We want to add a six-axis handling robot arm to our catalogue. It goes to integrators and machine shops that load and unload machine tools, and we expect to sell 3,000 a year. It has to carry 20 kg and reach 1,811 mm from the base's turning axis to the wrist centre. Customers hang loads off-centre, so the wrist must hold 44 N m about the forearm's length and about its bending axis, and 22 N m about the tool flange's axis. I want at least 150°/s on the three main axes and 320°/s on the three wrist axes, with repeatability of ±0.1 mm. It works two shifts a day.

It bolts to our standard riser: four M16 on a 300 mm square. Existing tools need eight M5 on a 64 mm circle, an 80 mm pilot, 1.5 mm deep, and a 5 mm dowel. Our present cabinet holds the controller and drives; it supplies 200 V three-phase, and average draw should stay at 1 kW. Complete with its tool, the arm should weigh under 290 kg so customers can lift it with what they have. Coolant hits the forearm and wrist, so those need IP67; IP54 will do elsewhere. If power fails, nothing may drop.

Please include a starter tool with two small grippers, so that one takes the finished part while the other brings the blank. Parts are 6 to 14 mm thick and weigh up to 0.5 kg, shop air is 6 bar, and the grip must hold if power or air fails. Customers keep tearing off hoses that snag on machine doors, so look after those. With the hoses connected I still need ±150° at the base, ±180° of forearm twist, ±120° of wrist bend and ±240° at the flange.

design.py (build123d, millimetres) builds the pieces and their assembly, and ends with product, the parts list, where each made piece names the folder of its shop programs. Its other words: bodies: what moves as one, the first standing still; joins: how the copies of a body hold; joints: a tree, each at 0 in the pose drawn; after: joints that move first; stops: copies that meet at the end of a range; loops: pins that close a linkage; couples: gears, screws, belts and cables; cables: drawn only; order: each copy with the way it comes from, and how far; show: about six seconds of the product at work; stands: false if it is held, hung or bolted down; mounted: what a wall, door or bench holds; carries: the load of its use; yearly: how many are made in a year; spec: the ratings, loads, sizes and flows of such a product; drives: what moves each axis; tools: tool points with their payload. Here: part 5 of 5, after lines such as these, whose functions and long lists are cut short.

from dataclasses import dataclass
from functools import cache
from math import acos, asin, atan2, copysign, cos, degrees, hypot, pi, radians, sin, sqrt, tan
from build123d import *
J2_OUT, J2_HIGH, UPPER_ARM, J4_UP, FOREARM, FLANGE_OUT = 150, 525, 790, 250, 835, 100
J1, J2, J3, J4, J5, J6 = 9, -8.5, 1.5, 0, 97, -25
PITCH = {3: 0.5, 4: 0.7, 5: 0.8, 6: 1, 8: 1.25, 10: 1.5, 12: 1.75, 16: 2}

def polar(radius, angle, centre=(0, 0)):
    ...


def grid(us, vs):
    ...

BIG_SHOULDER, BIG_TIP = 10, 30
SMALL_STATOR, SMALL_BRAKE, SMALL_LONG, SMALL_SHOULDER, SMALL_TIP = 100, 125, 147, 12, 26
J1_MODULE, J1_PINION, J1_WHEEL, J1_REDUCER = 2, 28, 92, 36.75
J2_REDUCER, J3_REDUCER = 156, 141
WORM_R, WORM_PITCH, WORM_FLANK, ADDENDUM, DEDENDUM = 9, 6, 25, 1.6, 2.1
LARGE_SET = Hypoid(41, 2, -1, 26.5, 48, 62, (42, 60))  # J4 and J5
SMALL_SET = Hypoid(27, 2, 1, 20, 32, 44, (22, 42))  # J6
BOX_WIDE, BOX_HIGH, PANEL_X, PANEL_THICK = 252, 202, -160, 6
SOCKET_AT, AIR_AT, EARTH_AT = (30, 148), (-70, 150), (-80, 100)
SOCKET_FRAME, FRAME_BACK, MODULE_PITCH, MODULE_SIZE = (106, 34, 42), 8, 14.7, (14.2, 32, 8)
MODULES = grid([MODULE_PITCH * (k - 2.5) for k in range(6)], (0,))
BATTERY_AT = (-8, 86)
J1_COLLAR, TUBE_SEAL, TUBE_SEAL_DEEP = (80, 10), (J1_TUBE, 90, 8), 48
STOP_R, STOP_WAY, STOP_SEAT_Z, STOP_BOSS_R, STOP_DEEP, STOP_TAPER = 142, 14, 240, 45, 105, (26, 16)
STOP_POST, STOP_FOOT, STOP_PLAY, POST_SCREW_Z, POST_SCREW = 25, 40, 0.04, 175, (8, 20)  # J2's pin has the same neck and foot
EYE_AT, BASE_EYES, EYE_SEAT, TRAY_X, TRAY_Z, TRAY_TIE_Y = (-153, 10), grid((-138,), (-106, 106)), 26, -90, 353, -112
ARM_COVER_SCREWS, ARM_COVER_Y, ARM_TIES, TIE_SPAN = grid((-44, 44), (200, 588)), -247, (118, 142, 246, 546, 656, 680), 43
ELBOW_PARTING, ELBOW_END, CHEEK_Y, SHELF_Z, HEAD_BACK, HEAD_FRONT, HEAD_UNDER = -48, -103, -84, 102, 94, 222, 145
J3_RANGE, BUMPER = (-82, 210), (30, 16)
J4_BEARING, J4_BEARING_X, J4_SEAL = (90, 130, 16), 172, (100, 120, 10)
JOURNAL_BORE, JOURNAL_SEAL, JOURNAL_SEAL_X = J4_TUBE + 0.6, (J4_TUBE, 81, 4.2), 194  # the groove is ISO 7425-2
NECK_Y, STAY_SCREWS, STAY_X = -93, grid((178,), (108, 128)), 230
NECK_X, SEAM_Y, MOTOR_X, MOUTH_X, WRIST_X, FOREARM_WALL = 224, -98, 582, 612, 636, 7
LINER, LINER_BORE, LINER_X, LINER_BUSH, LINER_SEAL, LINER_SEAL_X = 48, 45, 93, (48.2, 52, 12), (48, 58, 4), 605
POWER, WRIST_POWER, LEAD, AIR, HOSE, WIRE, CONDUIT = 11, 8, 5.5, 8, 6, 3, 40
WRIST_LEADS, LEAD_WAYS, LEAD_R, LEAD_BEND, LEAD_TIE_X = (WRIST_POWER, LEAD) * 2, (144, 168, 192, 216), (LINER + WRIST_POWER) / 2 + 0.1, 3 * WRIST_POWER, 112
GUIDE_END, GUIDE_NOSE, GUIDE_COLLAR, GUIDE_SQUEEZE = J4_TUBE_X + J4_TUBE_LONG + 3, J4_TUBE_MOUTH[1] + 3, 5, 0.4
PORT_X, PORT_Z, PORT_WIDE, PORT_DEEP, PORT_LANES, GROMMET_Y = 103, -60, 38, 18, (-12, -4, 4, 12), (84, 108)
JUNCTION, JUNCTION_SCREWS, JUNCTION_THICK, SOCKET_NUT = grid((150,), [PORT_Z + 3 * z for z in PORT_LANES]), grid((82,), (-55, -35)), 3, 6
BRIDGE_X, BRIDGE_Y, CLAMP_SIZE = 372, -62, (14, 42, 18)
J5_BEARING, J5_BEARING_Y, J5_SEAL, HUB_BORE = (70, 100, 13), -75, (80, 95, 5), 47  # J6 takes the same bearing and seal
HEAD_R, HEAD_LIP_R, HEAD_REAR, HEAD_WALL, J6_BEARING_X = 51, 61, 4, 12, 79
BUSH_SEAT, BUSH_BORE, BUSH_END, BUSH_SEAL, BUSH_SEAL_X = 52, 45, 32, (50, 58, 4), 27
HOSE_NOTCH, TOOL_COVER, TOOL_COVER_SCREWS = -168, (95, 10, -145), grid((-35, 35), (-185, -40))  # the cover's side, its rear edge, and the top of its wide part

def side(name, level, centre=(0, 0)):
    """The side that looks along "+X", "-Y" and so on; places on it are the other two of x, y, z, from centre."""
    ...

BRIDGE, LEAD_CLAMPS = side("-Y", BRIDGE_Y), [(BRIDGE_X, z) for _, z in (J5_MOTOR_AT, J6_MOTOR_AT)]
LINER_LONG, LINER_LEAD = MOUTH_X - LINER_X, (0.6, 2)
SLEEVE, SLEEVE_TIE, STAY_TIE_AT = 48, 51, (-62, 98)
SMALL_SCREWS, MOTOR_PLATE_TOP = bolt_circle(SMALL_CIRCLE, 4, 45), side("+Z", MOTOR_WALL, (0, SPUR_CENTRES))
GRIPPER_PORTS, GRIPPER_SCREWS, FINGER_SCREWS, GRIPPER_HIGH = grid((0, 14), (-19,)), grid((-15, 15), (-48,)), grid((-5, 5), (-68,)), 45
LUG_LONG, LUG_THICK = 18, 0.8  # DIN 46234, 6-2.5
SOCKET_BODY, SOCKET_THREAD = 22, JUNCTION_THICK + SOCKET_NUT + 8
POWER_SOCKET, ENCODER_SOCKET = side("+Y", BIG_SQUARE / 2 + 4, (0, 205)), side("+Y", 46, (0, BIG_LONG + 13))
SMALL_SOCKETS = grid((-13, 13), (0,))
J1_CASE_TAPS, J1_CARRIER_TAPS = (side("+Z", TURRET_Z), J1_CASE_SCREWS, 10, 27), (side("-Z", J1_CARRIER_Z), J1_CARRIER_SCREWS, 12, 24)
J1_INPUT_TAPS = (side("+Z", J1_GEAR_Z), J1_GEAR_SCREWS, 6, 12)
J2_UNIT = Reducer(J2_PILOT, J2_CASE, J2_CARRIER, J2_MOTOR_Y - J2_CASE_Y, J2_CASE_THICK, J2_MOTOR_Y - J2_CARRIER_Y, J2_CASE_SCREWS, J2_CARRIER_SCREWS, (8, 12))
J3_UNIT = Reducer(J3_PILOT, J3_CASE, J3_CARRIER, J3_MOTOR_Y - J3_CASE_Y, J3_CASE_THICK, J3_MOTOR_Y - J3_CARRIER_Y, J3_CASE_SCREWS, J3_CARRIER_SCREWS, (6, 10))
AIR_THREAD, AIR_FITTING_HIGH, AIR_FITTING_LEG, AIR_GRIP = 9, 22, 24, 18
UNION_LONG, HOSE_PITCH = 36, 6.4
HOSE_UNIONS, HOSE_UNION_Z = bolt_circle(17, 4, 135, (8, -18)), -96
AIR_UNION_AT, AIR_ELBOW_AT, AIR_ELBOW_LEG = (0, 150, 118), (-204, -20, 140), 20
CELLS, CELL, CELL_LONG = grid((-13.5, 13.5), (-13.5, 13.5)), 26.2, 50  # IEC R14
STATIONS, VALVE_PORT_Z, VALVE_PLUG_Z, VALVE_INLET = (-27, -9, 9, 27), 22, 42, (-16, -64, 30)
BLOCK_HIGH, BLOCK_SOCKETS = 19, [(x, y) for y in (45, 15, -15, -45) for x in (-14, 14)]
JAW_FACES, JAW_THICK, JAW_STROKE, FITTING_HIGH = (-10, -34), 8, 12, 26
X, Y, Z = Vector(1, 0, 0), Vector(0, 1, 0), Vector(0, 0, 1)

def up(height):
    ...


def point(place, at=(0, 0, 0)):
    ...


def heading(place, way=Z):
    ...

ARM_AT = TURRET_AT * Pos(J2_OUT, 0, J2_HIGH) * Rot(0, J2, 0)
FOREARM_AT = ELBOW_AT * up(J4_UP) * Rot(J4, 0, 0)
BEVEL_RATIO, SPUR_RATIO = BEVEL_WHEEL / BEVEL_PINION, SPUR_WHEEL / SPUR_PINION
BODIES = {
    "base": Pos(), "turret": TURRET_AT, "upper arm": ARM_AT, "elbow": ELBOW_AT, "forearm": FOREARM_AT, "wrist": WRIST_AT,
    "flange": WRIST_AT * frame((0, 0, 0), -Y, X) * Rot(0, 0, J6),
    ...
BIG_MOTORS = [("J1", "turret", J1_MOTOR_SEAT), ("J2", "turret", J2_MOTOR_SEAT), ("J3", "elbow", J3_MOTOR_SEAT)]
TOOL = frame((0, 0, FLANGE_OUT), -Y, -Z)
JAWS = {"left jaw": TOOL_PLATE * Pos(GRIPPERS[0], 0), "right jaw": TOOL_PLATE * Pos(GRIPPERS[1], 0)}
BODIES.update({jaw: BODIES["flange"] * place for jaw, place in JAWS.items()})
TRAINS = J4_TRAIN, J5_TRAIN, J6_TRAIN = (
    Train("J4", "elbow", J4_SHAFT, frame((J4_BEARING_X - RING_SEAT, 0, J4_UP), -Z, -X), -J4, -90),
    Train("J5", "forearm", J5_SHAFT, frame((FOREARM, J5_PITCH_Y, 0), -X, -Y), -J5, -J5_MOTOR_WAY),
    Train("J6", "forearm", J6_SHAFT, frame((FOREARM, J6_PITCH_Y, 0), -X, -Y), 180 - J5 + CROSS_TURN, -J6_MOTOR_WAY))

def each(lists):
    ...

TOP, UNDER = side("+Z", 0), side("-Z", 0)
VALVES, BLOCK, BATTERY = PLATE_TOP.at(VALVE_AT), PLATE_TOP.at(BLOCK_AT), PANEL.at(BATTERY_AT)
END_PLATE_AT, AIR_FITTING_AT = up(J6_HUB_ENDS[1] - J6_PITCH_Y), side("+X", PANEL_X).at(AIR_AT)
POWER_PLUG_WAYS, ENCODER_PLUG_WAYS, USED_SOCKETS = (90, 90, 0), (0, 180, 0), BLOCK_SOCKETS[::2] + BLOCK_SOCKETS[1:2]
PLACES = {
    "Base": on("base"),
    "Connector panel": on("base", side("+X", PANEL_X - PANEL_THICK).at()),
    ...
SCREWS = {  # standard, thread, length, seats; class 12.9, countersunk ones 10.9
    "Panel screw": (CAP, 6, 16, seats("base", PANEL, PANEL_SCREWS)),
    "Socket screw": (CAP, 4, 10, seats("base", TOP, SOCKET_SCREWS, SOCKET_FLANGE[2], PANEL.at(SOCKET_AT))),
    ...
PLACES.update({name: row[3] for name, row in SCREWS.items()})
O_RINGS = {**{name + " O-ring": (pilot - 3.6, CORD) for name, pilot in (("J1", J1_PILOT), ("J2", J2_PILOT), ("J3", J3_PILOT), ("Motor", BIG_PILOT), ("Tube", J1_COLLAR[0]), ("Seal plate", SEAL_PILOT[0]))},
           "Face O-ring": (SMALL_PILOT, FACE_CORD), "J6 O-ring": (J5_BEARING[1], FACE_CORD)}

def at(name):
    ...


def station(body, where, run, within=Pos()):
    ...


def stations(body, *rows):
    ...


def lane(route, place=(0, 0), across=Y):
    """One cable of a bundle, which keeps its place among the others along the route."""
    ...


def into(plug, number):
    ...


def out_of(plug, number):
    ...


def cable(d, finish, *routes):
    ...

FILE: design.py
def band(row, bundle, thick):
    """A loose tie round a bundle on the elbow, from a point of the bundle and its run there."""
    across = Location(Plane(row[:3], z_dir=row[3:]))
    return cable(thick, "black plastic", [station("elbow", polar((bundle + thick) / 2, way), (*polar(1, way + 90), 0), across) for way in range(0, 361, 60)])


BLACK = "black rubber"
PANEL_OUT = PANEL_X - PANEL_THICK
SOCKET_BACK = PANEL_OUT + FRAME_BACK + MODULE_SIZE[2]
# A motor's cable ends at the module of its phases; its brake and earth cores go on to the brake module and the frame, and are not drawn
LEAD_ENDS = {  # module, and height above its middle
    "J2 encoder": (0, 12), "battery": (0, 4), "J6 encoder": (0, -4), "J4 encoder": (0, -12),
    "J1 encoder": (1, 12), "I/O": (1, 4), "J3 encoder": (1, -4), "J5 encoder": (1, -12),
    "J6 motor": (3, 7), "J2 motor": (3, -9), "J3 motor": (4, 7), "J5 motor": (4, -7), "J4 motor": (5, 7), "J1 motor": (5, -9)}
FRAME_EARTH = (PANEL_OUT + FRAME_BACK, SOCKET_AT[0] - SOCKET_FRAME[0] / 2 + 4, SOCKET_AT[1])
THROUGH_J1 = (stations("base", (-66, 64, 119.5, 1, -0.15, 0), (-6, 14, 175, 0.3, -0.5, 1), (0, 0, 235, 0, 0, 1))
              + stations("turret", (2, 0, 372, 0.08, 0, 1), (19, 6, 472, 0, 0.05, 1), (-20, 9, 511, -1, 0.05, 0), (-59, 12, 472, -0.1, 0, -1), (-62, 12, 448, -0.14, 0, -1)))
LOWER_SLEEVE = (stations("turret", (TRAY_X, -102, 382, -0.05, -1, 0), (-87, -170, 383, 0.2, -1, -0.2), (-32, -269, 330, 1, -0.7, -0.25), (55, -296, 340, 1, 0, 0.5))
                + stations("upper arm", (-12, -262, -60, 0.25, 0.35, 1), (0, -228, 62, 0, 0, 1)))
UP_THE_ARM = stations("upper arm", *((0, ARM_COVER_Y + 12, z, 0, 0, 1) for z in (114, 400, 684)))
HOSE_LOOP = [(-186, 24, 215, 0, -0.1, 1), (-99, 20, 289, 1, 0, 0.1), (15, 12, 268, 1, -0.15, -0.3)]  # where ties bind the tool's hoses, and their run there
SLEEVE_BAND_AT = (110, -137, 149, 1, 0.14, -0.3)
UPPER_SLEEVE = (stations("upper arm", (0, -231, 704, 0, 0.3, 1), (-18, -206, 790, -0.3, 0.25, 1))
                + stations("elbow", (-24, -185, 100, 0.35, 0.25, 1), (62, -146, 157, 1, 0.3, 0), SLEEVE_BAND_AT, (183, -130, 122, 1, 0, -0.35),
                           (245, -119, 102, 1, 0.8, -0.2), (STAY_X + 29, *STAY_TIE_AT, 0, 1, 0)))
BEHIND_NECK = stations("elbow", (226, 30, 85, -0.2, 1, -0.1))
TO_ARM = THROUGH_J1 + stations("turret", (-76, -38, 391, -0.3, -1, -0.35)) + LOWER_SLEEVE
ROUND_J1_MOTOR = stations("turret", (-10, 38, 392, 1, 0.15, 0), (42, 44, 392, 1, 0.3, 0), (84, 110, 394, 0, 1, 0), (84, 160, 396, 0, 1, 0))
# Between guide and clamps the leads lie side by side in a free bow, in the forearm's room, where 18 to 60 are clear beside the liner.
# They are greased, and 10 or more longer than J4's 200 degrees each way draw them out
BOW = [(GUIDE_END, LEAD_R, 0), (224, LEAD_R, 8), (243, 29, 37), (274, 34, 89), (293, 39, 88), (309, 41, 71), (327, 68, 17)]  # x, radius, turn
OVER_WRIST = stations("forearm", (MOUTH_X, 0, 0, 1, 0, 0), (750, 4, 42, 1, 0, 0.2)) + stations("wrist", (HEAD_REAR, 0, 0, 1, 0, 0))
TO_TOOL = stations("elbow", *HOSE_LOOP, (LINER_X, 0, J4_UP, 1, 0, 0)) + OVER_WRIST + [station("flange", (0, -8, -20), (0, -0.25, -1), TOOL)]
FOUR = [(1, -1), (-1, -1), (-1, 1), (1, 1)]


def module_end(lead, way=1):
    module, height = LEAD_ENDS[lead]
    return stations("base", (SOCKET_BACK, SOCKET_AT[0] + MODULES[module][0], SOCKET_AT[1] + height, way, 0, 0))


def to_elbow(place):
    return lane(TO_ARM, place) + lane(UP_THE_ARM + UPPER_SLEEVE + BEHIND_NECK, place, Vector(heading(ARM_AT, X)))


def turret_lead(place, side_by_side, *rows, shared=4):
    return lane(THROUGH_J1, place) + lane(ROUND_J1_MOTOR[:shared], side_by_side, Z) + stations("turret", *rows)


def wrist_plug(k, first):
    return into(("Wrist power plug", "Straight plug")[k % 2], first[k % 2] + k // 2)


def junction_lead(place, k):
    y, z = JUNCTION[k]
    return to_elbow(place) + stations("elbow", (250, y - 30 - 5 * k, 84 + 6 * k, 0.8, 1, 0.2), (296 + 6 * k, y, J4_UP + z - 34, 0, 0, 1)) + wrist_plug(k, (3, 8))


def wrist_lead(k):
    """From its socket through the head's port, under the liner and along it to its motor."""
    way, low = LEAD_WAYS[k], J4_UP + PORT_Z + PORT_LANES[k]
    y, z = polar(LEAD_BEND, way + 90, polar(LEAD_R, way, (0, J4_UP)))
    port = stations("elbow", (HEAD_FRONT - SOCKET_BODY, JUNCTION[k][0], J4_UP + JUNCTION[k][1], -1, 0, 0), (PORT_X + 30, JUNCTION[k][0], low, -1, 0, 0),
                    *((PORT_X, out, low, 0, -1, 0) for out in (120, GROMMET_Y[0], y + (z - low) / tan(radians(135 - way / 2)))), (PORT_X, y, z, 0, *polar(1, way - 90)),
                    (PORT_X + LEAD_BEND, *polar(LEAD_R, way, (0, J4_UP)), 1, 0, 0))
    held = LEAD_CLAMPS[k // 2][1] - SMALL_SOCKETS[k % 2][0]
    clamp = [(BRIDGE_X + end * CLAMP_SIZE[0] / 2, BRIDGE_Y - CLAMP_SIZE[2] / 2, held) for end in (-1, 1)]
    spots = [Vector(x, *polar(radius, way + turn)) for x, radius, turn in BOW] + [Vector(clamp[0])]
    runs = [X] + [(b - a).normalized() + (c - b).normalized() for a, b, c in zip(spots, spots[1:], spots[2:])]
    bow = [station("elbow", spot, run, up(J4_UP)) if spot.X < BOW[3][0] else station("forearm", spot, run) for spot, run in zip(spots, runs)]
    return port + bow + [station("forearm", spot, X) for spot in clamp] + wrist_plug(k, (1, 1))


def tool_hose(k):
    port = station("elbow", (-43, STATIONS[k], VALVE_PORT_Z), -X, VALVES)
    fitting = station("flange", (*GRIPPER_PORTS[k % 2], FITTING_HIGH), -Z, list(JAWS.values())[k // 2])
    union = [station("flange", (*HOSE_UNIONS[k], HOSE_UNION_Z - end), -Z, TOOL) for end in (0, UNION_LONG)]
    through_notch = [station("flange", (35, 9 * k - 44, HOSE_NOTCH), (1, 0, -0.7), TOOL)] * (k > 1)
    return [port, *lane(TO_TOOL, [HOSE_PITCH / 2 * c for c in FOUR[k]]), *union, *through_notch, fitting]


CABLES = [
    cable(POWER, BLACK, module_end("J1 motor"), turret_lead((3, -14.4), (4.5, -4.5), (40, 213, 440, -1, 0.2, 1)), into("Power plug", 1)),
    cable(LEAD, BLACK, module_end("J1 encoder"), turret_lead((5.5, 10.5), (4.5, 4.5), (72, 196, 450, -0.2, 0, 1), (64, 192, 575, 0, 0, 1)), into("Angled plug", 1)),
    cable(POWER, BLACK, module_end("J2 motor"), turret_lead((-8, -13.8), (-4.5, 4.5), (122, 72, 412, 1, 0.9, 0.4), shared=2), into("Power plug", 2)),
    cable(LEAD, BLACK, module_end("J2 encoder"), turret_lead((-5.5, 10.5), (-4.5, -4.5), (80, 208, 420, 0.1, 0.6, 1)), into("Angled plug", 2)),
    cable(POWER, BLACK, module_end("J3 motor"), to_elbow((0, 3.7)), stations("elbow", (195, 125, 30, -0.7, 0.8, -0.7)), into("Power plug", 3)),
    cable(LEAD, BLACK, module_end("J3 encoder"), to_elbow((16.2, 0)), stations("elbow", (200, 140, 35, -0.6, 0.9, -0.5)), into("Angled plug", 3)),
    *[cable(d, BLACK, module_end(lead), to_elbow(place), stations("elbow", (228, 70 + place[0], 0, 0, 0, -1)), into(*plug))
      for d, lead, plug, place in ((WRIST_POWER, "J4 motor", ("J4 power plug", 1), (9.7, 3.7)), (LEAD, "J4 encoder", ("Angled plug", 4), (-16.2, -5.7)))],
    *[cable(WRIST_LEADS[k], BLACK, module_end(lead), junction_lead(place, k))
      for k, (lead, place) in enumerate([("J5 motor", (-4.1, -5.1)), ("J5 encoder", (-11, -3.7)), ("J6 motor", (-9.7, 3.7)), ("J6 encoder", (-16.2, 0))])],
    *[cable(d, BLACK, wrist_lead(k)) for k, d in enumerate(WRIST_LEADS)],
    cable(LEAD, BLACK, module_end("I/O"), to_elbow((11, -3.7)), stations("elbow", (130, 190, 140, -1, 0, 0.6), (48, 90, 205, -0.3, -1, 0)), into("Straight plug", 7)),
    cable(AIR, BLACK, [station("base", (AIR_FITTING_LEG - end, 0, AIR_FITTING_HIGH), X, AIR_FITTING_AT) for end in (AIR_GRIP, 0)],
          stations("base", (-122, 14, 130, 0.2, 1, -0.25)), to_elbow((4.1, -5.1)),
          stations("elbow", (140, 165, 112, -1, 0, 0.1), (*AIR_UNION_AT, -1, 0, 0))),
    cable(AIR, "white plastic", [station("elbow", Vector(AIR_UNION_AT) - X * end, -X) for end in (0, UNION_LONG)],
          [station("elbow", Vector(AIR_ELBOW_AT) + Y * end, -Y) for end in (AIR_ELBOW_LEG + 4 + UNION_LONG, AIR_ELBOW_LEG, 0)]),
    cable(AIR, "red rubber", [station("elbow", AIR_ELBOW_AT, X), station("elbow", VALVE_INLET, X, VALVES)]),
    *[cable(WIRE, BLACK, out_of("Valve plug", k + 1), stations("elbow", (-6, y + 40, 174, 0, 0, 1), (4, y + 25, 189, 0.67, -1, 0)), into("Straight plug", k + 3))
      for k, (_, y) in enumerate(BLOCK_SOCKETS[::2])],
    *[cable(HOSE, "yellow plastic", tool_hose(k)) for k in range(4)],
    cable(WIRE, BLACK, stations("base", (PANEL_OUT + CELL_LONG, *BATTERY_AT, 1, 0, 0), (-98, -8, 118, 0, 0, 1)), module_end("battery", -1)),
    cable(WIRE, "green plastic", stations("base", (PANEL_X + 2.4, EARTH_AT[0], EARTH_AT[1] + LUG_LONG, 0, 0, 1), (-132, -68, 176, 0.6, 1, 0), (*FRAME_EARTH, -1, 0, 0))),
    *[band(row, HOSE_PITCH * sqrt(2) + HOSE, 2) for row in HOSE_LOOP], band(SLEEVE_BAND_AT, SLEEVE, 4),
    cable(SLEEVE, "grey fabric", LOWER_SLEEVE), cable(SLEEVE, "grey fabric", UPPER_SLEEVE), cable(CONDUIT, BLACK, OVER_WRIST)]


# ================================================================ the product
def made(material, finish, *names):
    return {name: {"folder": name.lower().replace(" ", "_"), "material": material, "finish": finish} for name in names}


def bought(title, finish, material, grams=None, threads=()):
    return {"bought": title, "finish": finish, "material": material, **({"grams": grams} if grams else {}), **({"threads": threads} if threads else {})}


def threads(face, places, size, depth, pitch=None, male=False):
    return [{"male": male, "d": size, "pitch": pitch or PITCH[size], "from": point(face.at(p)), "to": point(face.at(p, depth))} for p in places]


def rings(name, title):
    return {name + ring: {"bought": title, "finish": "steel", "material": "bearing steel 100Cr6"} for ring in (" outer ring", " inner ring")}


def copies(*names):
    """Copy names: a piece's name stands for all its copies, and (name, number) for one."""
    return each([f"{name}-{k + 1}" for k in range(len(PLACES[name]))] if name in PLACES else ["%s-%d" % name] for name in names)


def one(name, number=1):
    return f"{name}-{number}"


def unit(name, number=1):
    return [(piece, number) for piece in PLACES if piece.startswith(name + " ") and PIECES[piece].get("bought") and piece not in SCREWS]


def put(body, way, travel, *names, **more):
    return {"put": copies(*names), "from": heading(BODIES[body], way), "travel": travel, **more}


def steered(body, moves, *names):
    return {"put": copies(*names), "path": [heading(BODIES[body], move) for move in moves]}


def built(name, steps_aside, body, way, travel, **more):
    return [{"group": name, "steps": steps_aside}, {"put": ["@" + name], "from": heading(BODIES[body], way), "travel": travel, **more}]


def start(*names):
    return {"put": copies(*names)}


def laid(how, *names):
    return {"put": copies(*names), "in_place": how}


def screwed(*names):
    return [{"put": copies(name), "from": heading(at(name)[0]), "travel": SCREWS[name][2] + 4} for name in names]


def inserted(name, *numbers, travel=16):
    return [{"put": [one(name, k)], "from": heading(at(name)[k - 1]), "travel": travel} for k in numbers or range(1, len(at(name)) + 1)]


def hinge(name, parent, body, way=Z, span=None, pose=0.0):
    joint = {"name": name, "type": "hinge", "on": parent, "moves": body, "at": point(BODIES[body]), "axis": heading(BODIES[body], way)}
    return {**joint, "range": [end - pose for end in span]} if span else joint


def couple(follows, drive, ratio, follower, driver, **more):
    return {"follows": follows, "drive": drive, "ratio": ratio, "between": copies(follower, driver), **more}


YELLOW, GREY, RED, DARK, ANODISED = "#fbd60a paint", "#4a4c4c paint", "#d8402f plastic", "black paint", "black anodised"
ARM_MOTOR = "AC servo motor 130 mm with shaft seal, 200 V 2.5 kW 12 N m at 20 A, 5000 rpm at most, with 90 V 18 N m brake and absolute encoder"
WRIST_MOTOR = "AC servo motor 60 mm with tapped face, O-ring groove and shaft seal, 200 V 600 W 1.9 N m, 6000 rpm at most, with 90 V 1.9 N m brake and absolute encoder"
# The reducers have their sizes' diameters, ratios, torques and masses; their supplier cuts flanges and bolt patterns to the robot maker's drawing
REDUCERS = {axis: title + ", with flanges to order" for axis, title in (
    ("J1", "hollow cycloidal reducer of size RV-100C, 36.75:1"), ("J2", "cycloidal reducer of size RV-160N, 156:1"), ("J3", "cycloidal reducer of size RV-42N, 141:1"))}
CONNECTOR = ("modular heavy-duty connector 24 B, 105 poles and earth, keyed frame of six crimp modules: "
             "three of 830 V with 3 x 40 A + 4 x 10 A, one of 250 V with 12 x 10 A, two of 32 V with 36 x 4 A")
GRIPPER, BATTERY_BOX = "pneumatic gripper cylinder 16 x 12, 6 bar, with closing spring, 80 N open and 44 N shut", "panel battery box for 4 C cells, with spring contacts and 0.5 A fuse"
PIECES = {
    **made("cast iron", GREY, "Base"),
    **made("cast iron", YELLOW, "Turret"),
    **made("ductile iron", YELLOW, "Upper arm"),
    **made("aluminium A356", YELLOW, "Elbow housing", "Drive housing", "Forearm", "Side cover", "Wrist beam", "Wrist cover", "Wrist head"),
    **made("case-hardening steel 16MnCr5", "steel", "J1 pinion", "J1 centre gear", "Spur pinion", "Spur wheel", "J4 ring gear", "J5 ring gear", "J6 ring gear",
           "J4 pinion shaft", "J5 pinion shaft", "J6 pinion shaft", "Bevel pinion", "Bevel gear"),

    **made("steel C45", "blackened steel", "J1 cable tube", "J4 cable tube", "Wheel spacer", "Tool flange", "Guide bush", "Bearing retainer", "Wrist retainer"),
    **made("alloy steel 42CrMo4", "blackened steel", "Stop post", "Stop block", "J2 stop pin", "J3 stop pin", "End plate"),
    **made("aluminium 6061-T6", "aluminium", "Seal plate", "Liner", "Liner flange"),
    **made("aluminium 6061-T6", ANODISED, "J6 seal cap", "J4 motor plate", "Rear cover", "Equipment plate", "Tool adapter", "Tool column", "Tool plate", "Tool cheek"),
    **made("mild steel S235", "blackened steel", "J4 clamp ring", "J5 clamp ring", "Finger"),
    **made("mild steel S235", GREY, "Connector panel"),
    **made("mild steel S235", "zinc steel", "Cable post", "Junction plate"),
    **made("mild steel S235", YELLOW, "Sleeve tray", "Sleeve stay"),
    **made("steel DC01", YELLOW, "Cable hood", "Arm cover", "Elbow hood", "Tool cover"),
    **made("rubber NBR", "black rubber", "Side gasket", "Wrist gasket", "Panel gasket", "Lead guide"),
    "Arm motor stator": bought(ARM_MOTOR, DARK, "steel", 6400),
    "Arm motor rotor": bought(ARM_MOTOR, "steel", "steel", 2600, threads(side("-Z", -BIG_TIP), [(0, 0)], 6, 18)),
    "Arm motor brake": bought(ARM_MOTOR, DARK, "steel", 1700, threads(POWER_SOCKET, [(0, 0)], 23, -10, 1, True)),
    "Arm motor encoder": bought(ARM_MOTOR, RED, "PA6-GF30", 300, threads(ENCODER_SOCKET, [(0, 0)], 12, -8, 1, True)),
    "Wrist motor stator": bought(WRIST_MOTOR, DARK, "steel", 1280, threads(UNDER, SMALL_SCREWS, 5, 10)),
    "Wrist motor rotor": bought(WRIST_MOTOR, "steel", "steel", 460, threads(side("-Z", -SMALL_TIP), [(0, 0)], 4, 12)),
    "Wrist motor brake": bought(WRIST_MOTOR, DARK, "steel", 330),
    "Wrist motor encoder": bought(WRIST_MOTOR, RED, "PA6-GF30", 90, threads(side("+Z", SMALL_LONG), SMALL_SOCKETS, 12, -8, 1, True)),
    "J1 reducer case": bought(REDUCERS["J1"], "blackened steel", "steel", 7900, threads(*J1_CASE_TAPS)),
    "J1 reducer carrier": bought(REDUCERS["J1"], "steel", "steel", 9700, threads(*J1_CARRIER_TAPS)),
    "J1 reducer input": bought(REDUCERS["J1"], "steel", "steel", 1900, threads(*J1_INPUT_TAPS)),
    "J2 reducer case": bought(REDUCERS["J2"], "blackened steel", "steel", 9200),
    "J2 reducer carrier": bought(REDUCERS["J2"], "steel", "steel", 12300, threads(*J2_UNIT.taps)),
    "J2 reducer input": bought(REDUCERS["J2"], "steel", "steel", 600),
    "J3 reducer case": bought(REDUCERS["J3"], "blackened steel", "steel", 2500),
    "J3 reducer carrier": bought(REDUCERS["J3"], "steel", "steel", 3400, threads(*J3_UNIT.taps)),
    "J3 reducer input": bought(REDUCERS["J3"], "steel", "steel", 400),
    **rings("Centre gear bearing", "ball bearing 6816, 80 x 100 x 10"), **rings("J4 bearing", "crossed roller bearing 90 x 130 x 16"),
    **rings("Wrist bearing", "crossed roller bearing 70 x 100 x 13"), "Nose bearing": bought("needle roller bearing NK 22/16, 22 x 30 x 16", "steel", "bearing steel 100Cr6", 30),
    **rings("Thrust bearing", "preloaded pair of angular contact ball bearings 7202 B DB, 15 x 35 x 22"),
    **rings("Cross bearing", "preloaded pair of taper roller bearings 32005 X DB, 25 x 47 x 33"),
    "J4 shim": bought("bearing shim ring 116 x 130, picked from 0.2 to 0.4", "steel", "steel"),
    **{axis + " shim": bought("bearing shim ring 90 x 100, picked from 0.2 to 0.4", "steel", "steel") for axis in ("J5", "J6")},
    "J4 inner shim": bought("bearing shim ring 90 x 100, picked from 0.2 to 0.5 in steps of 0.02", "steel", "steel"),
    "Wrist inner shim": bought("bearing shim ring 70 x 78, picked from 0.2 to 0.5 in steps of 0.02", "steel", "steel"),
    "Thrust shim": bought("shim ring DIN 988 25 x 35, picked from 0.5 to 0.8", "steel", "steel"),
    "Seal washer": bought("self-centring bonded seal washer M5, 5.7 x 9 x 1", "zinc steel", "steel"),
    "Journal seal": bought("rotary shaft seal %g x %g x %g, a PTFE ring on an NBR O-ring" % JOURNAL_SEAL, BLACK, "rubber NBR"),
    "Cross shim": bought("shim ring DIN 988 25 x 35, picked from 0.9 to 1.1", "steel", "steel"),
    **{name: bought("radial shaft seal %d x %d x %d" % size, BLACK, "rubber NBR")
       for name, size in (("Tube seal", TUBE_SEAL), ("J4 seal", J4_SEAL), ("Wrist seal", J5_SEAL), ("Bush seal", BUSH_SEAL), ("Liner seal", LINER_SEAL))},
    **{name: bought(f"ORING {bore:g}x{cord}", BLACK, "rubber NBR") for name, (bore, cord) in O_RINGS.items()},
    **{name: {"bought": f"{standard} M{size}x{length}", "finish": "blackened steel"} for name, (standard, size, length, _) in SCREWS.items()},
    **{name: {"bought": f"ISO4026 M{size}x8", "finish": "blackened steel"}
       for name, size in (("Screw plug", 10), ("Base hole plug", 8))},
    "Stop post screw": {"bought": "ISO4026 M%dx%d" % POST_SCREW, "finish": "blackened steel"},
    "Shaft nut": {"bought": "ISO4035 M10x1"}, "Earth nut": {"bought": "ISO4032 M6"}, "Earth lug": bought("ring terminal DIN 46234 6-2.5", "zinc steel", "copper"),
    "J4 wear sleeve": bought("shaft wear sleeve 100 x 12", "steel", "stainless steel"), "J5 wear sleeve": bought("shaft wear sleeve 80 x 8", "steel", "stainless steel"),
    "Port grommet": bought("slit cable entry grommet for four leads", BLACK, "rubber NBR"), "Liner bush": bought("plain polymer bush 48 x 52 x 12", "grey plastic", "acetal (POM)"),
    "Lead tie": bought("cable tie 4.8 x 250", "black plastic", "PA6"), "Lead clamp": bought("split twin cable clamp, 8 and 5.5 mm", "black plastic", "PA6"),
    "Power socket": bought("panel socket M12, M-coded, 6 poles, 630 V 8 A", "steel", "zinc", 18, threads(TOP, [(0, 0)], 12, -SOCKET_THREAD, 1, True)),
    "Encoder socket": bought("panel socket M12, A-coded, 8 poles, 30 V 2 A", "steel", "zinc", 18, threads(TOP, [(0, 0)], 12, -SOCKET_THREAD, 1, True)),
    "Socket nut": {"bought": "ISO4035 M12x1"},
    "Foam strip": bought("self-adhesive closed-cell foam strip, 3 mm", BLACK, "NBR foam"),
    "Earth washer": {"bought": "ISO7089 M6"}, "Wrist dowel": {"bought": "ISO2338 6x16"}, "Tool dowel": {"bought": "ISO2338 5x12"}, "Plate dowel": {"bought": "ISO2338 5x12"},
    "Large end washer": bought("washer DIN 440, 6.6 x 22 x 2", "steel", "steel"), "Small end washer": bought("washer ISO 7093, 4.3 x 12 x 1", "steel", "steel"),
    "Wheel key": bought("parallel key DIN 6885 A 4 x 4 x 10", "steel", "steel C45"), "Ring key": bought("parallel key DIN 6885 A 6 x 6 x 25", "steel", "steel C45"),
    "Eye bolt": bought("eye bolt DIN 580 M10", YELLOW, "steel", 110, threads(TOP, [(0, 0)], 10, 17, male=True)),
    "J2 bumper": bought("rubber buffer ring 42 x 25 x 24, 90 Shore A", BLACK, "rubber NBR", 27),
    "J3 bumper": bought("rubber buffer ring 30 x 16 x 16, 90 Shore A", BLACK, "rubber NBR", 10),
    "Base socket": bought(CONNECTOR, "grey paint", "aluminium A380", 450), "Base plug": bought(CONNECTOR, "grey paint", "aluminium A380", 580),
    "Air coupling": bought("bulkhead quick coupling for 8 mm air hose, M10", "red plastic", "brass C360", 70, threads(TOP, [(0, 0)], 10, PANEL_THICK + AIR_THREAD, male=True)),
    "Air fitting": bought("push-in swivel elbow for 8 mm hose, female M10 with sealing ring", "steel", "brass C360", 25, threads(side("-Z", 1), [(0, 0)], 10, AIR_THREAD - 1)),
    "Battery case": bought(BATTERY_BOX, "black plastic", "ABS", 70, threads(side("+Z", 4), [(0, 0)], 4, 12)), "Battery lid": bought("lid of a " + BATTERY_BOX, "black plastic", "ABS", 15),
    "Cell": bought("alkaline cell R14 (C), 1.5 V", "steel", "steel", 65),
    "Power plug": bought("angled motor plug M23, 6 poles, 630 V 30 A", "black plastic", "zinc", 90, threads(UNDER, [(0, 0)], 23, 10, 1)),
    "J4 power plug": bought("angled plug M12, M-coded, 6 poles, 630 V 8 A", "black plastic", "PA6", 20, threads(UNDER, [(0, 0)], 12, 8, 1)),
    "Wrist power plug": bought("straight plug M12, M-coded, 6 poles, 630 V 8 A", "black plastic", "PA6", 15, threads(UNDER, [(0, 0)], 12, 8, 1)),
    "Angled plug": bought("angled plug M12, A-coded, 8 poles, 30 V 2 A", "black plastic", "PA6", 20, threads(UNDER, [(0, 0)], 12, 8, 1)),
    "Straight plug": bought("straight plug M12, A-coded, 8 poles, 30 V 2 A", "black plastic", "PA6", 15, threads(UNDER, [(0, 0)], 12, 8, 1)),
    "Valve plug": bought("straight plug M8, 3 poles, 24 V 3 A", "yellow plastic", "PA6", 8, threads(UNDER, [(0, 0)], 8, 8, 1)),
    "Post tie": bought("cable tie 7.6 x 200", "black plastic", "PA6"), "Sleeve tie": bought("cable tie 7.6 x 250", "black plastic", "PA6"),
    "Arm tie": bought("cable tie 4.8 x 160", "black plastic", "PA6"), "Hose union": bought("push-in union for 6 mm hose", "grey plastic", "acetal (POM)", 5),
    "Air union": bought("push-in union for 8 mm hose", "white plastic", "acetal (POM)", 7), "Air elbow": bought("push-in elbow for 8 mm hose", "white plastic", "acetal (POM)", 12),
    "Valve manifold": bought("manifold of two detented 5/2 double-solenoid valves, four coils of 24 V 1 W, with a non-return valve in its inlet", "grey plastic", "aluminium A380", 620,
                             threads(side("+X", 34), grid(STATIONS, (VALVE_PLUG_Z,)), 8, -8, 1, True)),
    "Signal block": bought("field I/O block, 8 x M12, 24 V 2 A", "black plastic", "PA6-GF30", 280, threads(side("+Z", BLOCK_HIGH), USED_SOCKETS, 12, -8, 1, True)),
    "Gripper body": bought(GRIPPER, ANODISED, "aluminium 6061-T6", 380), "Gripper jaw": bought(GRIPPER, "steel", "steel", 60)}
for train in TRAINS:
    PIECES[train.axis + " pinion shaft"]["threads"] = threads(side("+Z", train.shaft.lands[-1][1]), [(0, 0)], 10, 7.5, 1, True)


def shaft_steps(train):
    """The pinion shaft is screwed through its needle bearing into its ring gear, with its thrust bearings on it."""
    k, shaft, gears = TRAINS.index(train) + 1, train.spindle, train.shaft.gears
    aside = [start(train.axis + " pinion shaft"), put(shaft, Z, 70, *unit("Thrust bearing", k))]
    return [put(shaft, Z, 55, ("Thrust shim", k)), *built(shaft, aside, shaft, Z, train.shaft.bearing, lead=gears.hand * gears.starts * WORM_PITCH, at=point(BODIES[shaft]))]


def wheel_steps(train):
    k, shaft = TRAINS.index(train) + 1, train.spindle
    return [*[put(shaft, Z, 50, ("Wheel spacer", k - 1))] * (k > 1), steered(shaft, (X * 3, Z * 50), ("Wheel key", k)),
            put(shaft, Z, 30, ("Spur wheel", k)), put(shaft, Z, 12, ("Shaft nut", k))]


def wrist_motor_steps(train):
    k = TRAINS.index(train) + 1
    return [start(*unit("Wrist motor", k)), put(train.rotor, -Z, 30, ("Face O-ring", k)), put(train.rotor, -Z, 20, ("Spur pinion", k)),
            *inserted("Small end washer", k), *screwed(train.axis + " pinion screw")]


def arm_motor_steps(k):
    axis = f"J{k}"
    rotor_body = axis + " rotor"
    gear = [put(rotor_body, -Z, 30, "J1 pinion"), *inserted("Large end washer"), *screwed("J1 pinion screw")] * (k == 1)
    aside = [start(*unit("Arm motor", k)), put(rotor_body, -Z, 45, ("Motor O-ring", k)), *gear]
    return [*built(axis + " motor", aside, rotor_body, Z, 60), *screwed(axis + " motor screw", *[axis + " input screw"] * (k > 1)),
            *inserted("Power plug", k), *inserted("Angled plug", k)]


def reducer_steps(axis, body):
    return [*built(axis + " reducer", [start(*unit(axis + " reducer")), put(body, Y, 40, axis + " O-ring")], body, -Y, 45), *screwed(axis + " case screw")]


def stop_steps(axis):
    return [*inserted(axis + " stop pin", travel=100), *screwed(axis + " stop screw"), *inserted(axis + " bumper", travel=30)]


def through_window(train):
    name = train.axis + " motor"
    return [{"group": name, "steps": wrist_motor_steps(train)}, {"put": ["@" + name], "path": [heading(FOREARM_AT, X * -40), heading(FOREARM_AT, Y * -110)]}]


PANEL_STEPS = [
    start("Connector panel"), put("base", -X, 30, "Base socket", "Base plug"), *screwed("Socket screw"), *inserted("Air coupling", travel=20), *inserted("Air fitting"),
    *inserted("Earth washer"), *screwed("Earth screw"), *inserted("Earth lug"), *inserted("Earth nut"),
    put("base", -X, 60, "Battery case"), *screwed("Battery case screw"), put("base", -X, 60, "Cell"), *inserted("Battery lid"),
    *screwed("Battery lid screw"), *inserted("Cable post", 1), *screwed("Base post screw"), laid("tied", ("Post tie", 1))]
TURRET_STEPS = [start("Turret"), *inserted("Tube seal", travel=55), *inserted("Stop block", travel=35), *screwed("Turret stop screw"), *inserted("Eye bolt"),
                *inserted("Screw plug", 1, 2, 9, 10)]
ELBOW_STEPS = [
    start("Elbow housing"), *stop_steps("J3"), *reducer_steps("J3", "elbow"), *arm_motor_steps(3), *inserted("Screw plug", 5, 6, 11),
    put("elbow", -Y, 70, "Sleeve stay"), *screwed("Stay screw"), put("elbow", X, 20, "J4 seal"), put("elbow", -X, 110, "J4 shim"), put("elbow", -X, 110, *unit("J4 bearing")),
    put("elbow", -X, 90, "J4 clamp ring"), *screwed("J4 clamp screw")]
HEAD_STEPS = [
    start("Wrist head"), *inserted("J5 wear sleeve", travel=25), put("wrist", X, 100, "Guide bush"), put("wrist", X, 20, "J6 shim"),
    *built("spindle", [start("Bevel gear"), put("wrist", -X, 20, "Bush seal"), put("wrist", X, 20, *unit("Wrist bearing", 2))], "wrist", X, 90),
    put("wrist", X, 15, "J6 O-ring"), put("wrist", X, 15, "J6 seal cap"), *screwed("J6 cap screw"), put("wrist", X, 15, ("Wrist seal", 2)),
    *built("tool flange", [start("Tool flange"), put("wrist", -X, 10, ("Wrist inner shim", 2))], "wrist", X, 20), *screwed("Flange screw"),
    *built("cross shaft", [start("Bevel pinion"), *inserted("Cross shim", 1, travel=55), put("wrist", -Y, 55, *unit("Cross bearing"))], "wrist", -Y, 50)]
WRIST_STEPS = [
    start("Wrist beam"), *inserted("Nose bearing", 2, 3, travel=135), put("wrist", Y, 15, ("Wrist seal", 1)), put("wrist", -Y, 80, "J5 shim"),
    put("wrist", -Y, 80, *unit("Wrist bearing")), put("wrist", -Y, 70, "J5 clamp ring"), *screwed("J5 clamp screw"),
    *built("head", HEAD_STEPS, "wrist", Y, 50),
    *built("J5 ring", [start("J5 ring gear"), put("wrist", Y, 10, ("Wrist inner shim", 1))], "wrist", -Y, 70), *screwed("J5 ring screw"),
    *inserted("Cross shim", 2, travel=60), steered("cross shaft", (X * 4, Z * 60), "Ring key"),
    put("wrist", -Y, 70, "J6 ring gear"), *inserted("End plate"), *screwed("Cross shaft screw"), *shaft_steps(J5_TRAIN), *shaft_steps(J6_TRAIN),
    put("forearm", -X, 50, "Wrist retainer"), *screwed("Wrist retainer screw"), *wheel_steps(J5_TRAIN), *wheel_steps(J6_TRAIN),
    *inserted("Wrist gasket"), *inserted("Wrist cover"), *screwed("Wrist cover screw"), *inserted("Screw plug", 8)]
# A straight driver passes the hub of the wrist head to each inner wrist bolt, with J5 tilted away from that bolt.
FOREARM_STEPS = [
    start("Forearm"), put("forearm", -X, 55, "J4 wear sleeve"), put("forearm", -X, 30, "Journal seal"), *inserted("Liner bush", travel=50), *inserted("Liner seal", travel=40),
    *through_window(J5_TRAIN), *through_window(J6_TRAIN), put("forearm", X, 50, *(("Seal washer", k) for k in range(5, 13))), *screwed("Wrist motor screw"),
    put("forearm", X, 12, "Wrist dowel"), *built("wrist", WRIST_STEPS, "forearm", X, 60),
    *screwed("Outer wrist bolt", "Inner wrist bolt"), *inserted("Screw plug", 7)]
# The forearm's harness is drawn through the open J4 tube with its plugs on, and pressed into the guide's channels; the liner follows it in.
# Only then is the bow laid and clamped, through the side window, where it is also inspected.
HARNESS_STEPS = [
    *built("junction", [start("Junction plate"), put("elbow", -X, 20, "Power socket", "Encoder socket"), put("elbow", X, 20, "Socket nut")], "elbow", X, 10), *screwed("Junction screw"),
    put("elbow", -X, 25, "Port grommet"), *built("liner", [start("Liner"), put("elbow", -X, 15, "Liner flange")], "elbow", -X, LINER_LONG + 10), laid("tied", "Lead tie"),
    put("elbow", -X, 15, "Rear cover"), *screwed("Liner screw", "Rear cover screw"), *inserted("Wrist power plug", 3, 4), *inserted("Straight plug", 8, 9),
    *inserted("Wrist power plug", 1, 2, travel=10), *inserted("Straight plug", 1, 2, travel=10), *inserted("Lead clamp", travel=50), *screwed("Lead clamp screw"),
    *inserted("Side gasket", travel=50), put("forearm", -X, 15, "Foam strip"), put("forearm", -Y, 50, "Side cover"), *screwed("Side cover screw")]
SEAL_PLATE_STEPS = [
    start("Seal plate"), put("elbow", X, 10, "Seal plate O-ring"),
    *built("J4 tube", [start("J4 cable tube"), put("elbow", -X, 10, ("Tube O-ring", 2)), put("elbow", -X, 100, "Lead guide")], "elbow", X, 20)]
GRIPPER_STEPS = [
    *(put("flange", Z, 40, *unit("Gripper", k)) for k in (1, 2)), put("flange", X, 30, "Finger"), *screwed("Gripper screw", "Fixed finger screw", "Jaw finger screw")]
ORDER = [
    start("Base"), put("base", Z, 12, "Base hole plug"), *inserted("Screw plug", 13), *inserted("Stop post", travel=STOP_DEEP + 5), *inserted("Stop post screw", travel=25),
    *built("J1 tube", [start("J1 cable tube"), put("base", -Z, 10, ("Tube O-ring", 1))], "base", Z, 20),
    *built("J1 reducer", [start(*unit("J1 reducer")), put("base", Z, 20, "J1 O-ring")], "base", Z, 130), *screwed("J1 carrier screw"),
    put("base", Z, 50, "J1 centre gear"), *screwed("J1 gear screw"),
    put("base", Z, 30, *unit("Centre gear bearing")), *built("turret", TURRET_STEPS, "base", Z, 100), *screwed("J1 case screw"),
    *arm_motor_steps(1), *reducer_steps("J2", "turret"), *arm_motor_steps(2), *inserted("Cable post", 2), *screwed("Turret post screw"),
    *inserted("Sleeve tray"), *screwed("Tray screw"), *built("upper arm", [start("Upper arm"), *stop_steps("J2")], "turret", -Y, 70), *screwed("J2 carrier screw"),
    *built("elbow", ELBOW_STEPS, "elbow", Y, 30), *screwed("J3 carrier screw"), *inserted("Screw plug", 3, 4),
    *built("forearm", FOREARM_STEPS, "forearm", X, 120),
    *built("J4 ring", [start("J4 ring gear"), put("elbow", X, 10, "J4 inner shim")], "elbow", -X, 90), *screwed("J4 ring screw"),
    *built("J4 drive", [start("Drive housing"), *inserted("Nose bearing", 1, travel=95), *inserted("Plate dowel"), *inserted("Screw plug", 12)], "elbow", -Z, 45),
    *screwed("Housing screw"), *shaft_steps(J4_TRAIN),
    *inserted("Bearing retainer", travel=50), *screwed("J4 retainer screw"), *wheel_steps(J4_TRAIN),
    *built("J4 motor", [*wrist_motor_steps(J4_TRAIN), put("elbow", Z, 40, "J4 motor plate"), *inserted("Seal washer", 1, 2, 3, 4), *screwed("J4 motor screw")],
           "elbow", -Z, 35), *screwed("Drive screw"),
    *inserted("J4 power plug"), *inserted("Angled plug", 4),
    *built("seal plate", SEAL_PLATE_STEPS, "elbow", -X, 120), *screwed("Seal plate screw"),
    *HARNESS_STEPS,
    put("base", -X, 20, "Panel gasket"), *built("panel", PANEL_STEPS, "base", -X, 120), *screwed("Panel screw"), laid("tied", ("Post tie", 2), "Sleeve tie"),
    put("turret", Z, 180, "Cable hood"), *screwed("Hood screw"), put("upper arm", -Y, 20, "Arm cover"), *screwed("Arm cover screw"), laid("tied", "Arm tie"),
    *inserted("Equipment plate"), *screwed("Plate screw"), *inserted("Valve manifold"), *inserted("Signal block"), *screwed("Valve screw", "Block screw"),
    *inserted("Valve plug", travel=10), *inserted("Straight plug", 3, 4, 5, 6, 7), *inserted("Tool dowel"),
    *built("column", [start("Tool column"), put("flange", -Z, 10, "Tool adapter"), *screwed("Column screw")], "flange", Z, 15), *screwed("Adapter screw"),
    put("flange", Z, 10, "Tool plate"), *screwed("Tool plate screw"), put("flange", Y, 10, "Tool cheek"), *screwed("Cheek screw"), *GRIPPER_STEPS,
    put("elbow", -X, 40, "Air union", "Air elbow"), put("flange", X, 40, "Hose union"),
    put("elbow", Z, 220, "Elbow hood"), *screwed("Elbow hood screw"), put("flange", X, 60, "Tool cover"), *screwed("Tool cover screw")]

PRESSED = [
    ("Centre gear bearing inner ring", "J1 centre gear"), ("Tube seal", "Turret"), ("Lead guide", "J4 cable tube"), ("J4 seal", "Elbow housing"),
    (("Wrist seal", 1), "Wrist beam"), (("Wrist seal", 2), "J6 seal cap"), ("J4 cable tube", "Seal plate"), ("Liner seal", "Forearm"), ("Guide bush", "Wrist head"),
    (("Wrist dowel", 1), "Forearm"), (("Wrist dowel", 2), "Forearm"), ("Tool dowel", "Tool flange"),
    ("J4 wear sleeve", "Forearm"), ("Liner bush", "Forearm"),
    (("Nose bearing", 1), "Drive housing"), (("Nose bearing", 2), "Wrist beam"), (("Nose bearing", 3), "Wrist beam"), ("Bush seal", "Bevel gear"),
    (("Plate dowel", 1), "Drive housing"), (("Plate dowel", 2), "Drive housing"), ("J1 cable tube", "Base"),
    ("J2 bumper", "J2 stop pin"), ("J3 bumper", "J3 stop pin")]
BONDED = [("Foam strip", "Forearm"), ("J5 wear sleeve", "Wrist head"), ("Liner", "Liner flange")]
TIED = [*((("Post tie", k), ("Cable post", k)) for k in (1, 2)), (("Sleeve tie", 1), "Sleeve tray"), (("Sleeve tie", 2), "Sleeve stay"), ("Lead tie", "Liner"),
        *((("Arm tie", k + 1), "Arm cover") for k in range(len(ARM_TIES)))]
# Rated torque is at most the motor's times the ratio, less losses; the peak is the amplifier's limit, set to what reducers and gears bear.
# With the rated load and its inertia, brought to full speed in 0.2 s, J4 and J5 need 77 N m and J6 35 N m.
# The ranges are the bare robot's. With this tool and its hoses the controller keeps J5 within 140 and J6 within 270 degrees each way
# The two-start hypoids pass 74% at a friction of 0.1, so J4 and J5 get 1.9 x 45.1 x 0.97 x 0.74 = 61 N m, and do not lock themselves.
# At full stretch the controller takes 0.5 s to bring J1 and J2 to speed, which keeps the J1 reducer's bearing under its 2450 N m; J2's peak is for emergency stops (4900 N m allowed).
AXES = [  # link that carries it, link that it turns, direction, range, pose, rated and peak N m, degrees a second
    ("J1", "base", "turret", Z, (-170, 170), J1, 980, 2450, 195), ("J2", "turret", "upper arm", Y, (-100, 160), J2, 1490, 4000, 175),
    ("J3", "upper arm", "elbow", -Y, J3_RANGE, -J3, 412, 1029, 180), ("J4", "elbow", "forearm", X, (-200, 200), J4, 57, 120, 360),
    ("J5", "forearm", "wrist", Y, (-180, 180), J5, 57, 120, 360), ("J6", "wrist", "flange", Z, (-450, 450), J6, 39, 70, 550)]
OPEN, SHUT = dict.fromkeys(JAWS, 0), dict.fromkeys(JAWS, JAW_STROKE)

product = {
    "name": "Six-axis hollow-wrist handling robot, 20 kg",
    "yearly": 3000,
    "pieces": PIECES,
    "bodies": {body: [one(name, k + 1) for name, places in PLACES.items() for k, (carrier, _) in enumerate(places) if carrier == body] for body in BODIES},
    # Screws and shaft nuts are set with thread locker, and the bare metal faces and pilots of the grease and oil rooms with flange sealant; neither is drawn
    # The hypoid and bevel gears are lapped together after hardening and kept as pairs; the 0.02 nip on the inner rings of the wrist bearings is not drawn
    "joins": [[*copies(*pair), "press"] for pair in PRESSED] + [[*copies(*pair), "tie"] for pair in TIED] + [[*copies(*pair), "glue"] for pair in BONDED],
    "joints": [
        *(hinge(*axis[:6]) for axis in AXES[:4]), *({**hinge(*axis[:6]), "after": {other[0]: 0 for other in AXES if other is not axis}} for axis in AXES[4:]),
        hinge("J1 gear", "turret", "J1 gear"), *(hinge(axis + " rotor", body, axis + " rotor") for axis, body, _ in BIG_MOTORS),
        hinge("cross shaft", "wrist", "cross shaft"), hinge("J6 ring", "forearm", "J6 ring"),
        *(hinge(name, t.body, name) for t in TRAINS for name in (t.spindle, t.rotor)),
        *({**hinge(jaw, "flange", jaw, Z, (0, JAW_STROKE)), "type": "slide"} for jaw in JAWS)],
    "stops": [{"joint": jaw, "at": end, "between": copies(*unit("Gripper", k + 1))} for k, jaw in enumerate(JAWS) for end in (0, JAW_STROKE)],
    # The J6 ring gear is keyed and clamped fast to the cross shaft, and turns with both J5 and J6
    "loops": [{"between": ["J6 ring", "cross shaft"], "at": point(at("Ring key")[0], (3.5, 0, 0)), "axis": heading(BODIES["J6 ring"])}],
    "couples": [
        couple("J1 gear", "J1", -J1_REDUCER, "J1 reducer input", "J1 reducer carrier", unit=True),
        couple("J1 rotor", "J1 gear", -J1_WHEEL / J1_PINION, "J1 pinion", "J1 centre gear"),
        couple("J2 rotor", "J2", J2_REDUCER, "J2 reducer input", "J2 reducer carrier", unit=True),
        couple("J3 rotor", "J3", J3_REDUCER, "J3 reducer input", "J3 reducer carrier", unit=True),
        couple("J4 shaft", "J4", -LARGE_SET.ratio, "J4 pinion shaft", "J4 ring gear"),
        couple("J5 shaft", "J5", -LARGE_SET.ratio, "J5 pinion shaft", "J5 ring gear"),
        couple("cross shaft", "J6", -BEVEL_RATIO, "Bevel pinion", "Bevel gear"),
        couple("J6 shaft", "J6 ring", SMALL_SET.ratio, "J6 pinion shaft", "J6 ring gear"),
        *(couple(t.rotor, t.spindle, -SPUR_RATIO, ("Spur pinion", k + 1), ("Spur wheel", k + 1)) for k, t in enumerate(TRAINS))],
    "drives": [
        {"joint": axis[0], "by": [one(("Arm", "Wrist")[k // 3] + " motor " + part, k % 3 + 1) for part in ("stator", "rotor")],
         "rated": axis[6], "peak": axis[7], "speed": axis[8], "brake": True, **({"with": "J5"} if axis[0] == "J6" else {})} for k, axis in enumerate(AXES)]
    + [{"joint": jaw, "by": copies(*unit("Gripper", k + 1)), "rated": 120, "peak": 120, "speed": 100} for k, jaw in enumerate(JAWS)],
    "tools": [{"on": "Tool flange-1", "at": point(BODIES["flange"], (0, 0, FLANGE_OUT)), "payload_kg": 20}],
    # The cabinet, which is left out, feeds the base connector; its stop buttons open the servo contactors and drop the brakes.
    #   Base connector: each 830 V module takes a large motor's phases on its 40 A contacts and a small motor's on three of its 10 A contacts.
    #     The 250 V module takes the six brakes' pairs. Each 32 V module takes three encoders with their screens, and the I/O or the battery lead.
    #   Servo rail: six-axis amplifier, 3 x 200 V. J1 to J3 20 A (55 A peak) by 11 mm cables of 4 x 2.5 + 2 x 0.5 mm2 with ETFE cores to the power plugs;
    #     J4 to J6 3.6 A (7.5 A peak) by 8 mm cables of 4 x 0.5 + 2 x 0.25 mm2 to the M-coded plugs, J5 and J6 by way of the junction plate.
    #     The cabinet's breaker and the amplifier's current limits guard them.
    #   Brake rail: amplifier's brake output, 90 V DC 1.5 A, by the fifth and sixth core of each power cable.
    #   Encoder rail: amplifier, 5 V 2 A, with the serial link to its feedback inputs, by a 5.5 mm cable to each encoder's M12 plug.
    #     Four C cells, 6 V, keep the counts by a twin lead to the base connector, behind which it is spliced to each encoder's battery pair.
    #   Tool rail: I/O supply, 24 V 2 A, by a 5.5 mm cable to the I/O block, whose outputs reach the two valves' four coils by twin leads.
    #   Earth: from the terminals on the base connector's frame, which mate first, to the stud in the panel, and to each motor by the fourth core of its cable.
    #   Air: 6 bar, by an 8 mm hose to the valves and 6 mm hoses to the grippers.
    "cables": CABLES,
    "order": ORDER,
    "show": [
        {"move": {"J1": 0, "J2": 35, "J3": 5, "J4": 0, "J5": -30, "J6": 25}, "seconds": 1.1}, {"move": SHUT, "seconds": 0.3},
        {"move": {"J1": 45, "J2": 0, "J3": 15, "J4": 90, "J5": -60, "J6": 180}, "seconds": 1.3},
        {"move": {"J1": -130, "J2": 40, "J3": 0, "J4": 0, "J5": -40, "J6": -90}, "seconds": 1.9}, {"move": OPEN, "seconds": 0.3},
        {"move": {axis[0]: 0 for axis in AXES}, "seconds": 1.4}],
    "stands": False,
    "mounted": copies("Base"),
    "carries": [{"on": ["Tool flange-1"], "newtons": 200}],
    "spec": {"grams": 259000,  # 250 kg for the robot, and an estimated 9 kg for valve plate, elbow hood and tool
             "volts": 200, "watts": 1000, "loads": [{"joint": axis, "newton_metres": moment} for axis, moment in (("J4", 44), ("J5", 44), ("J6", 22))]}}
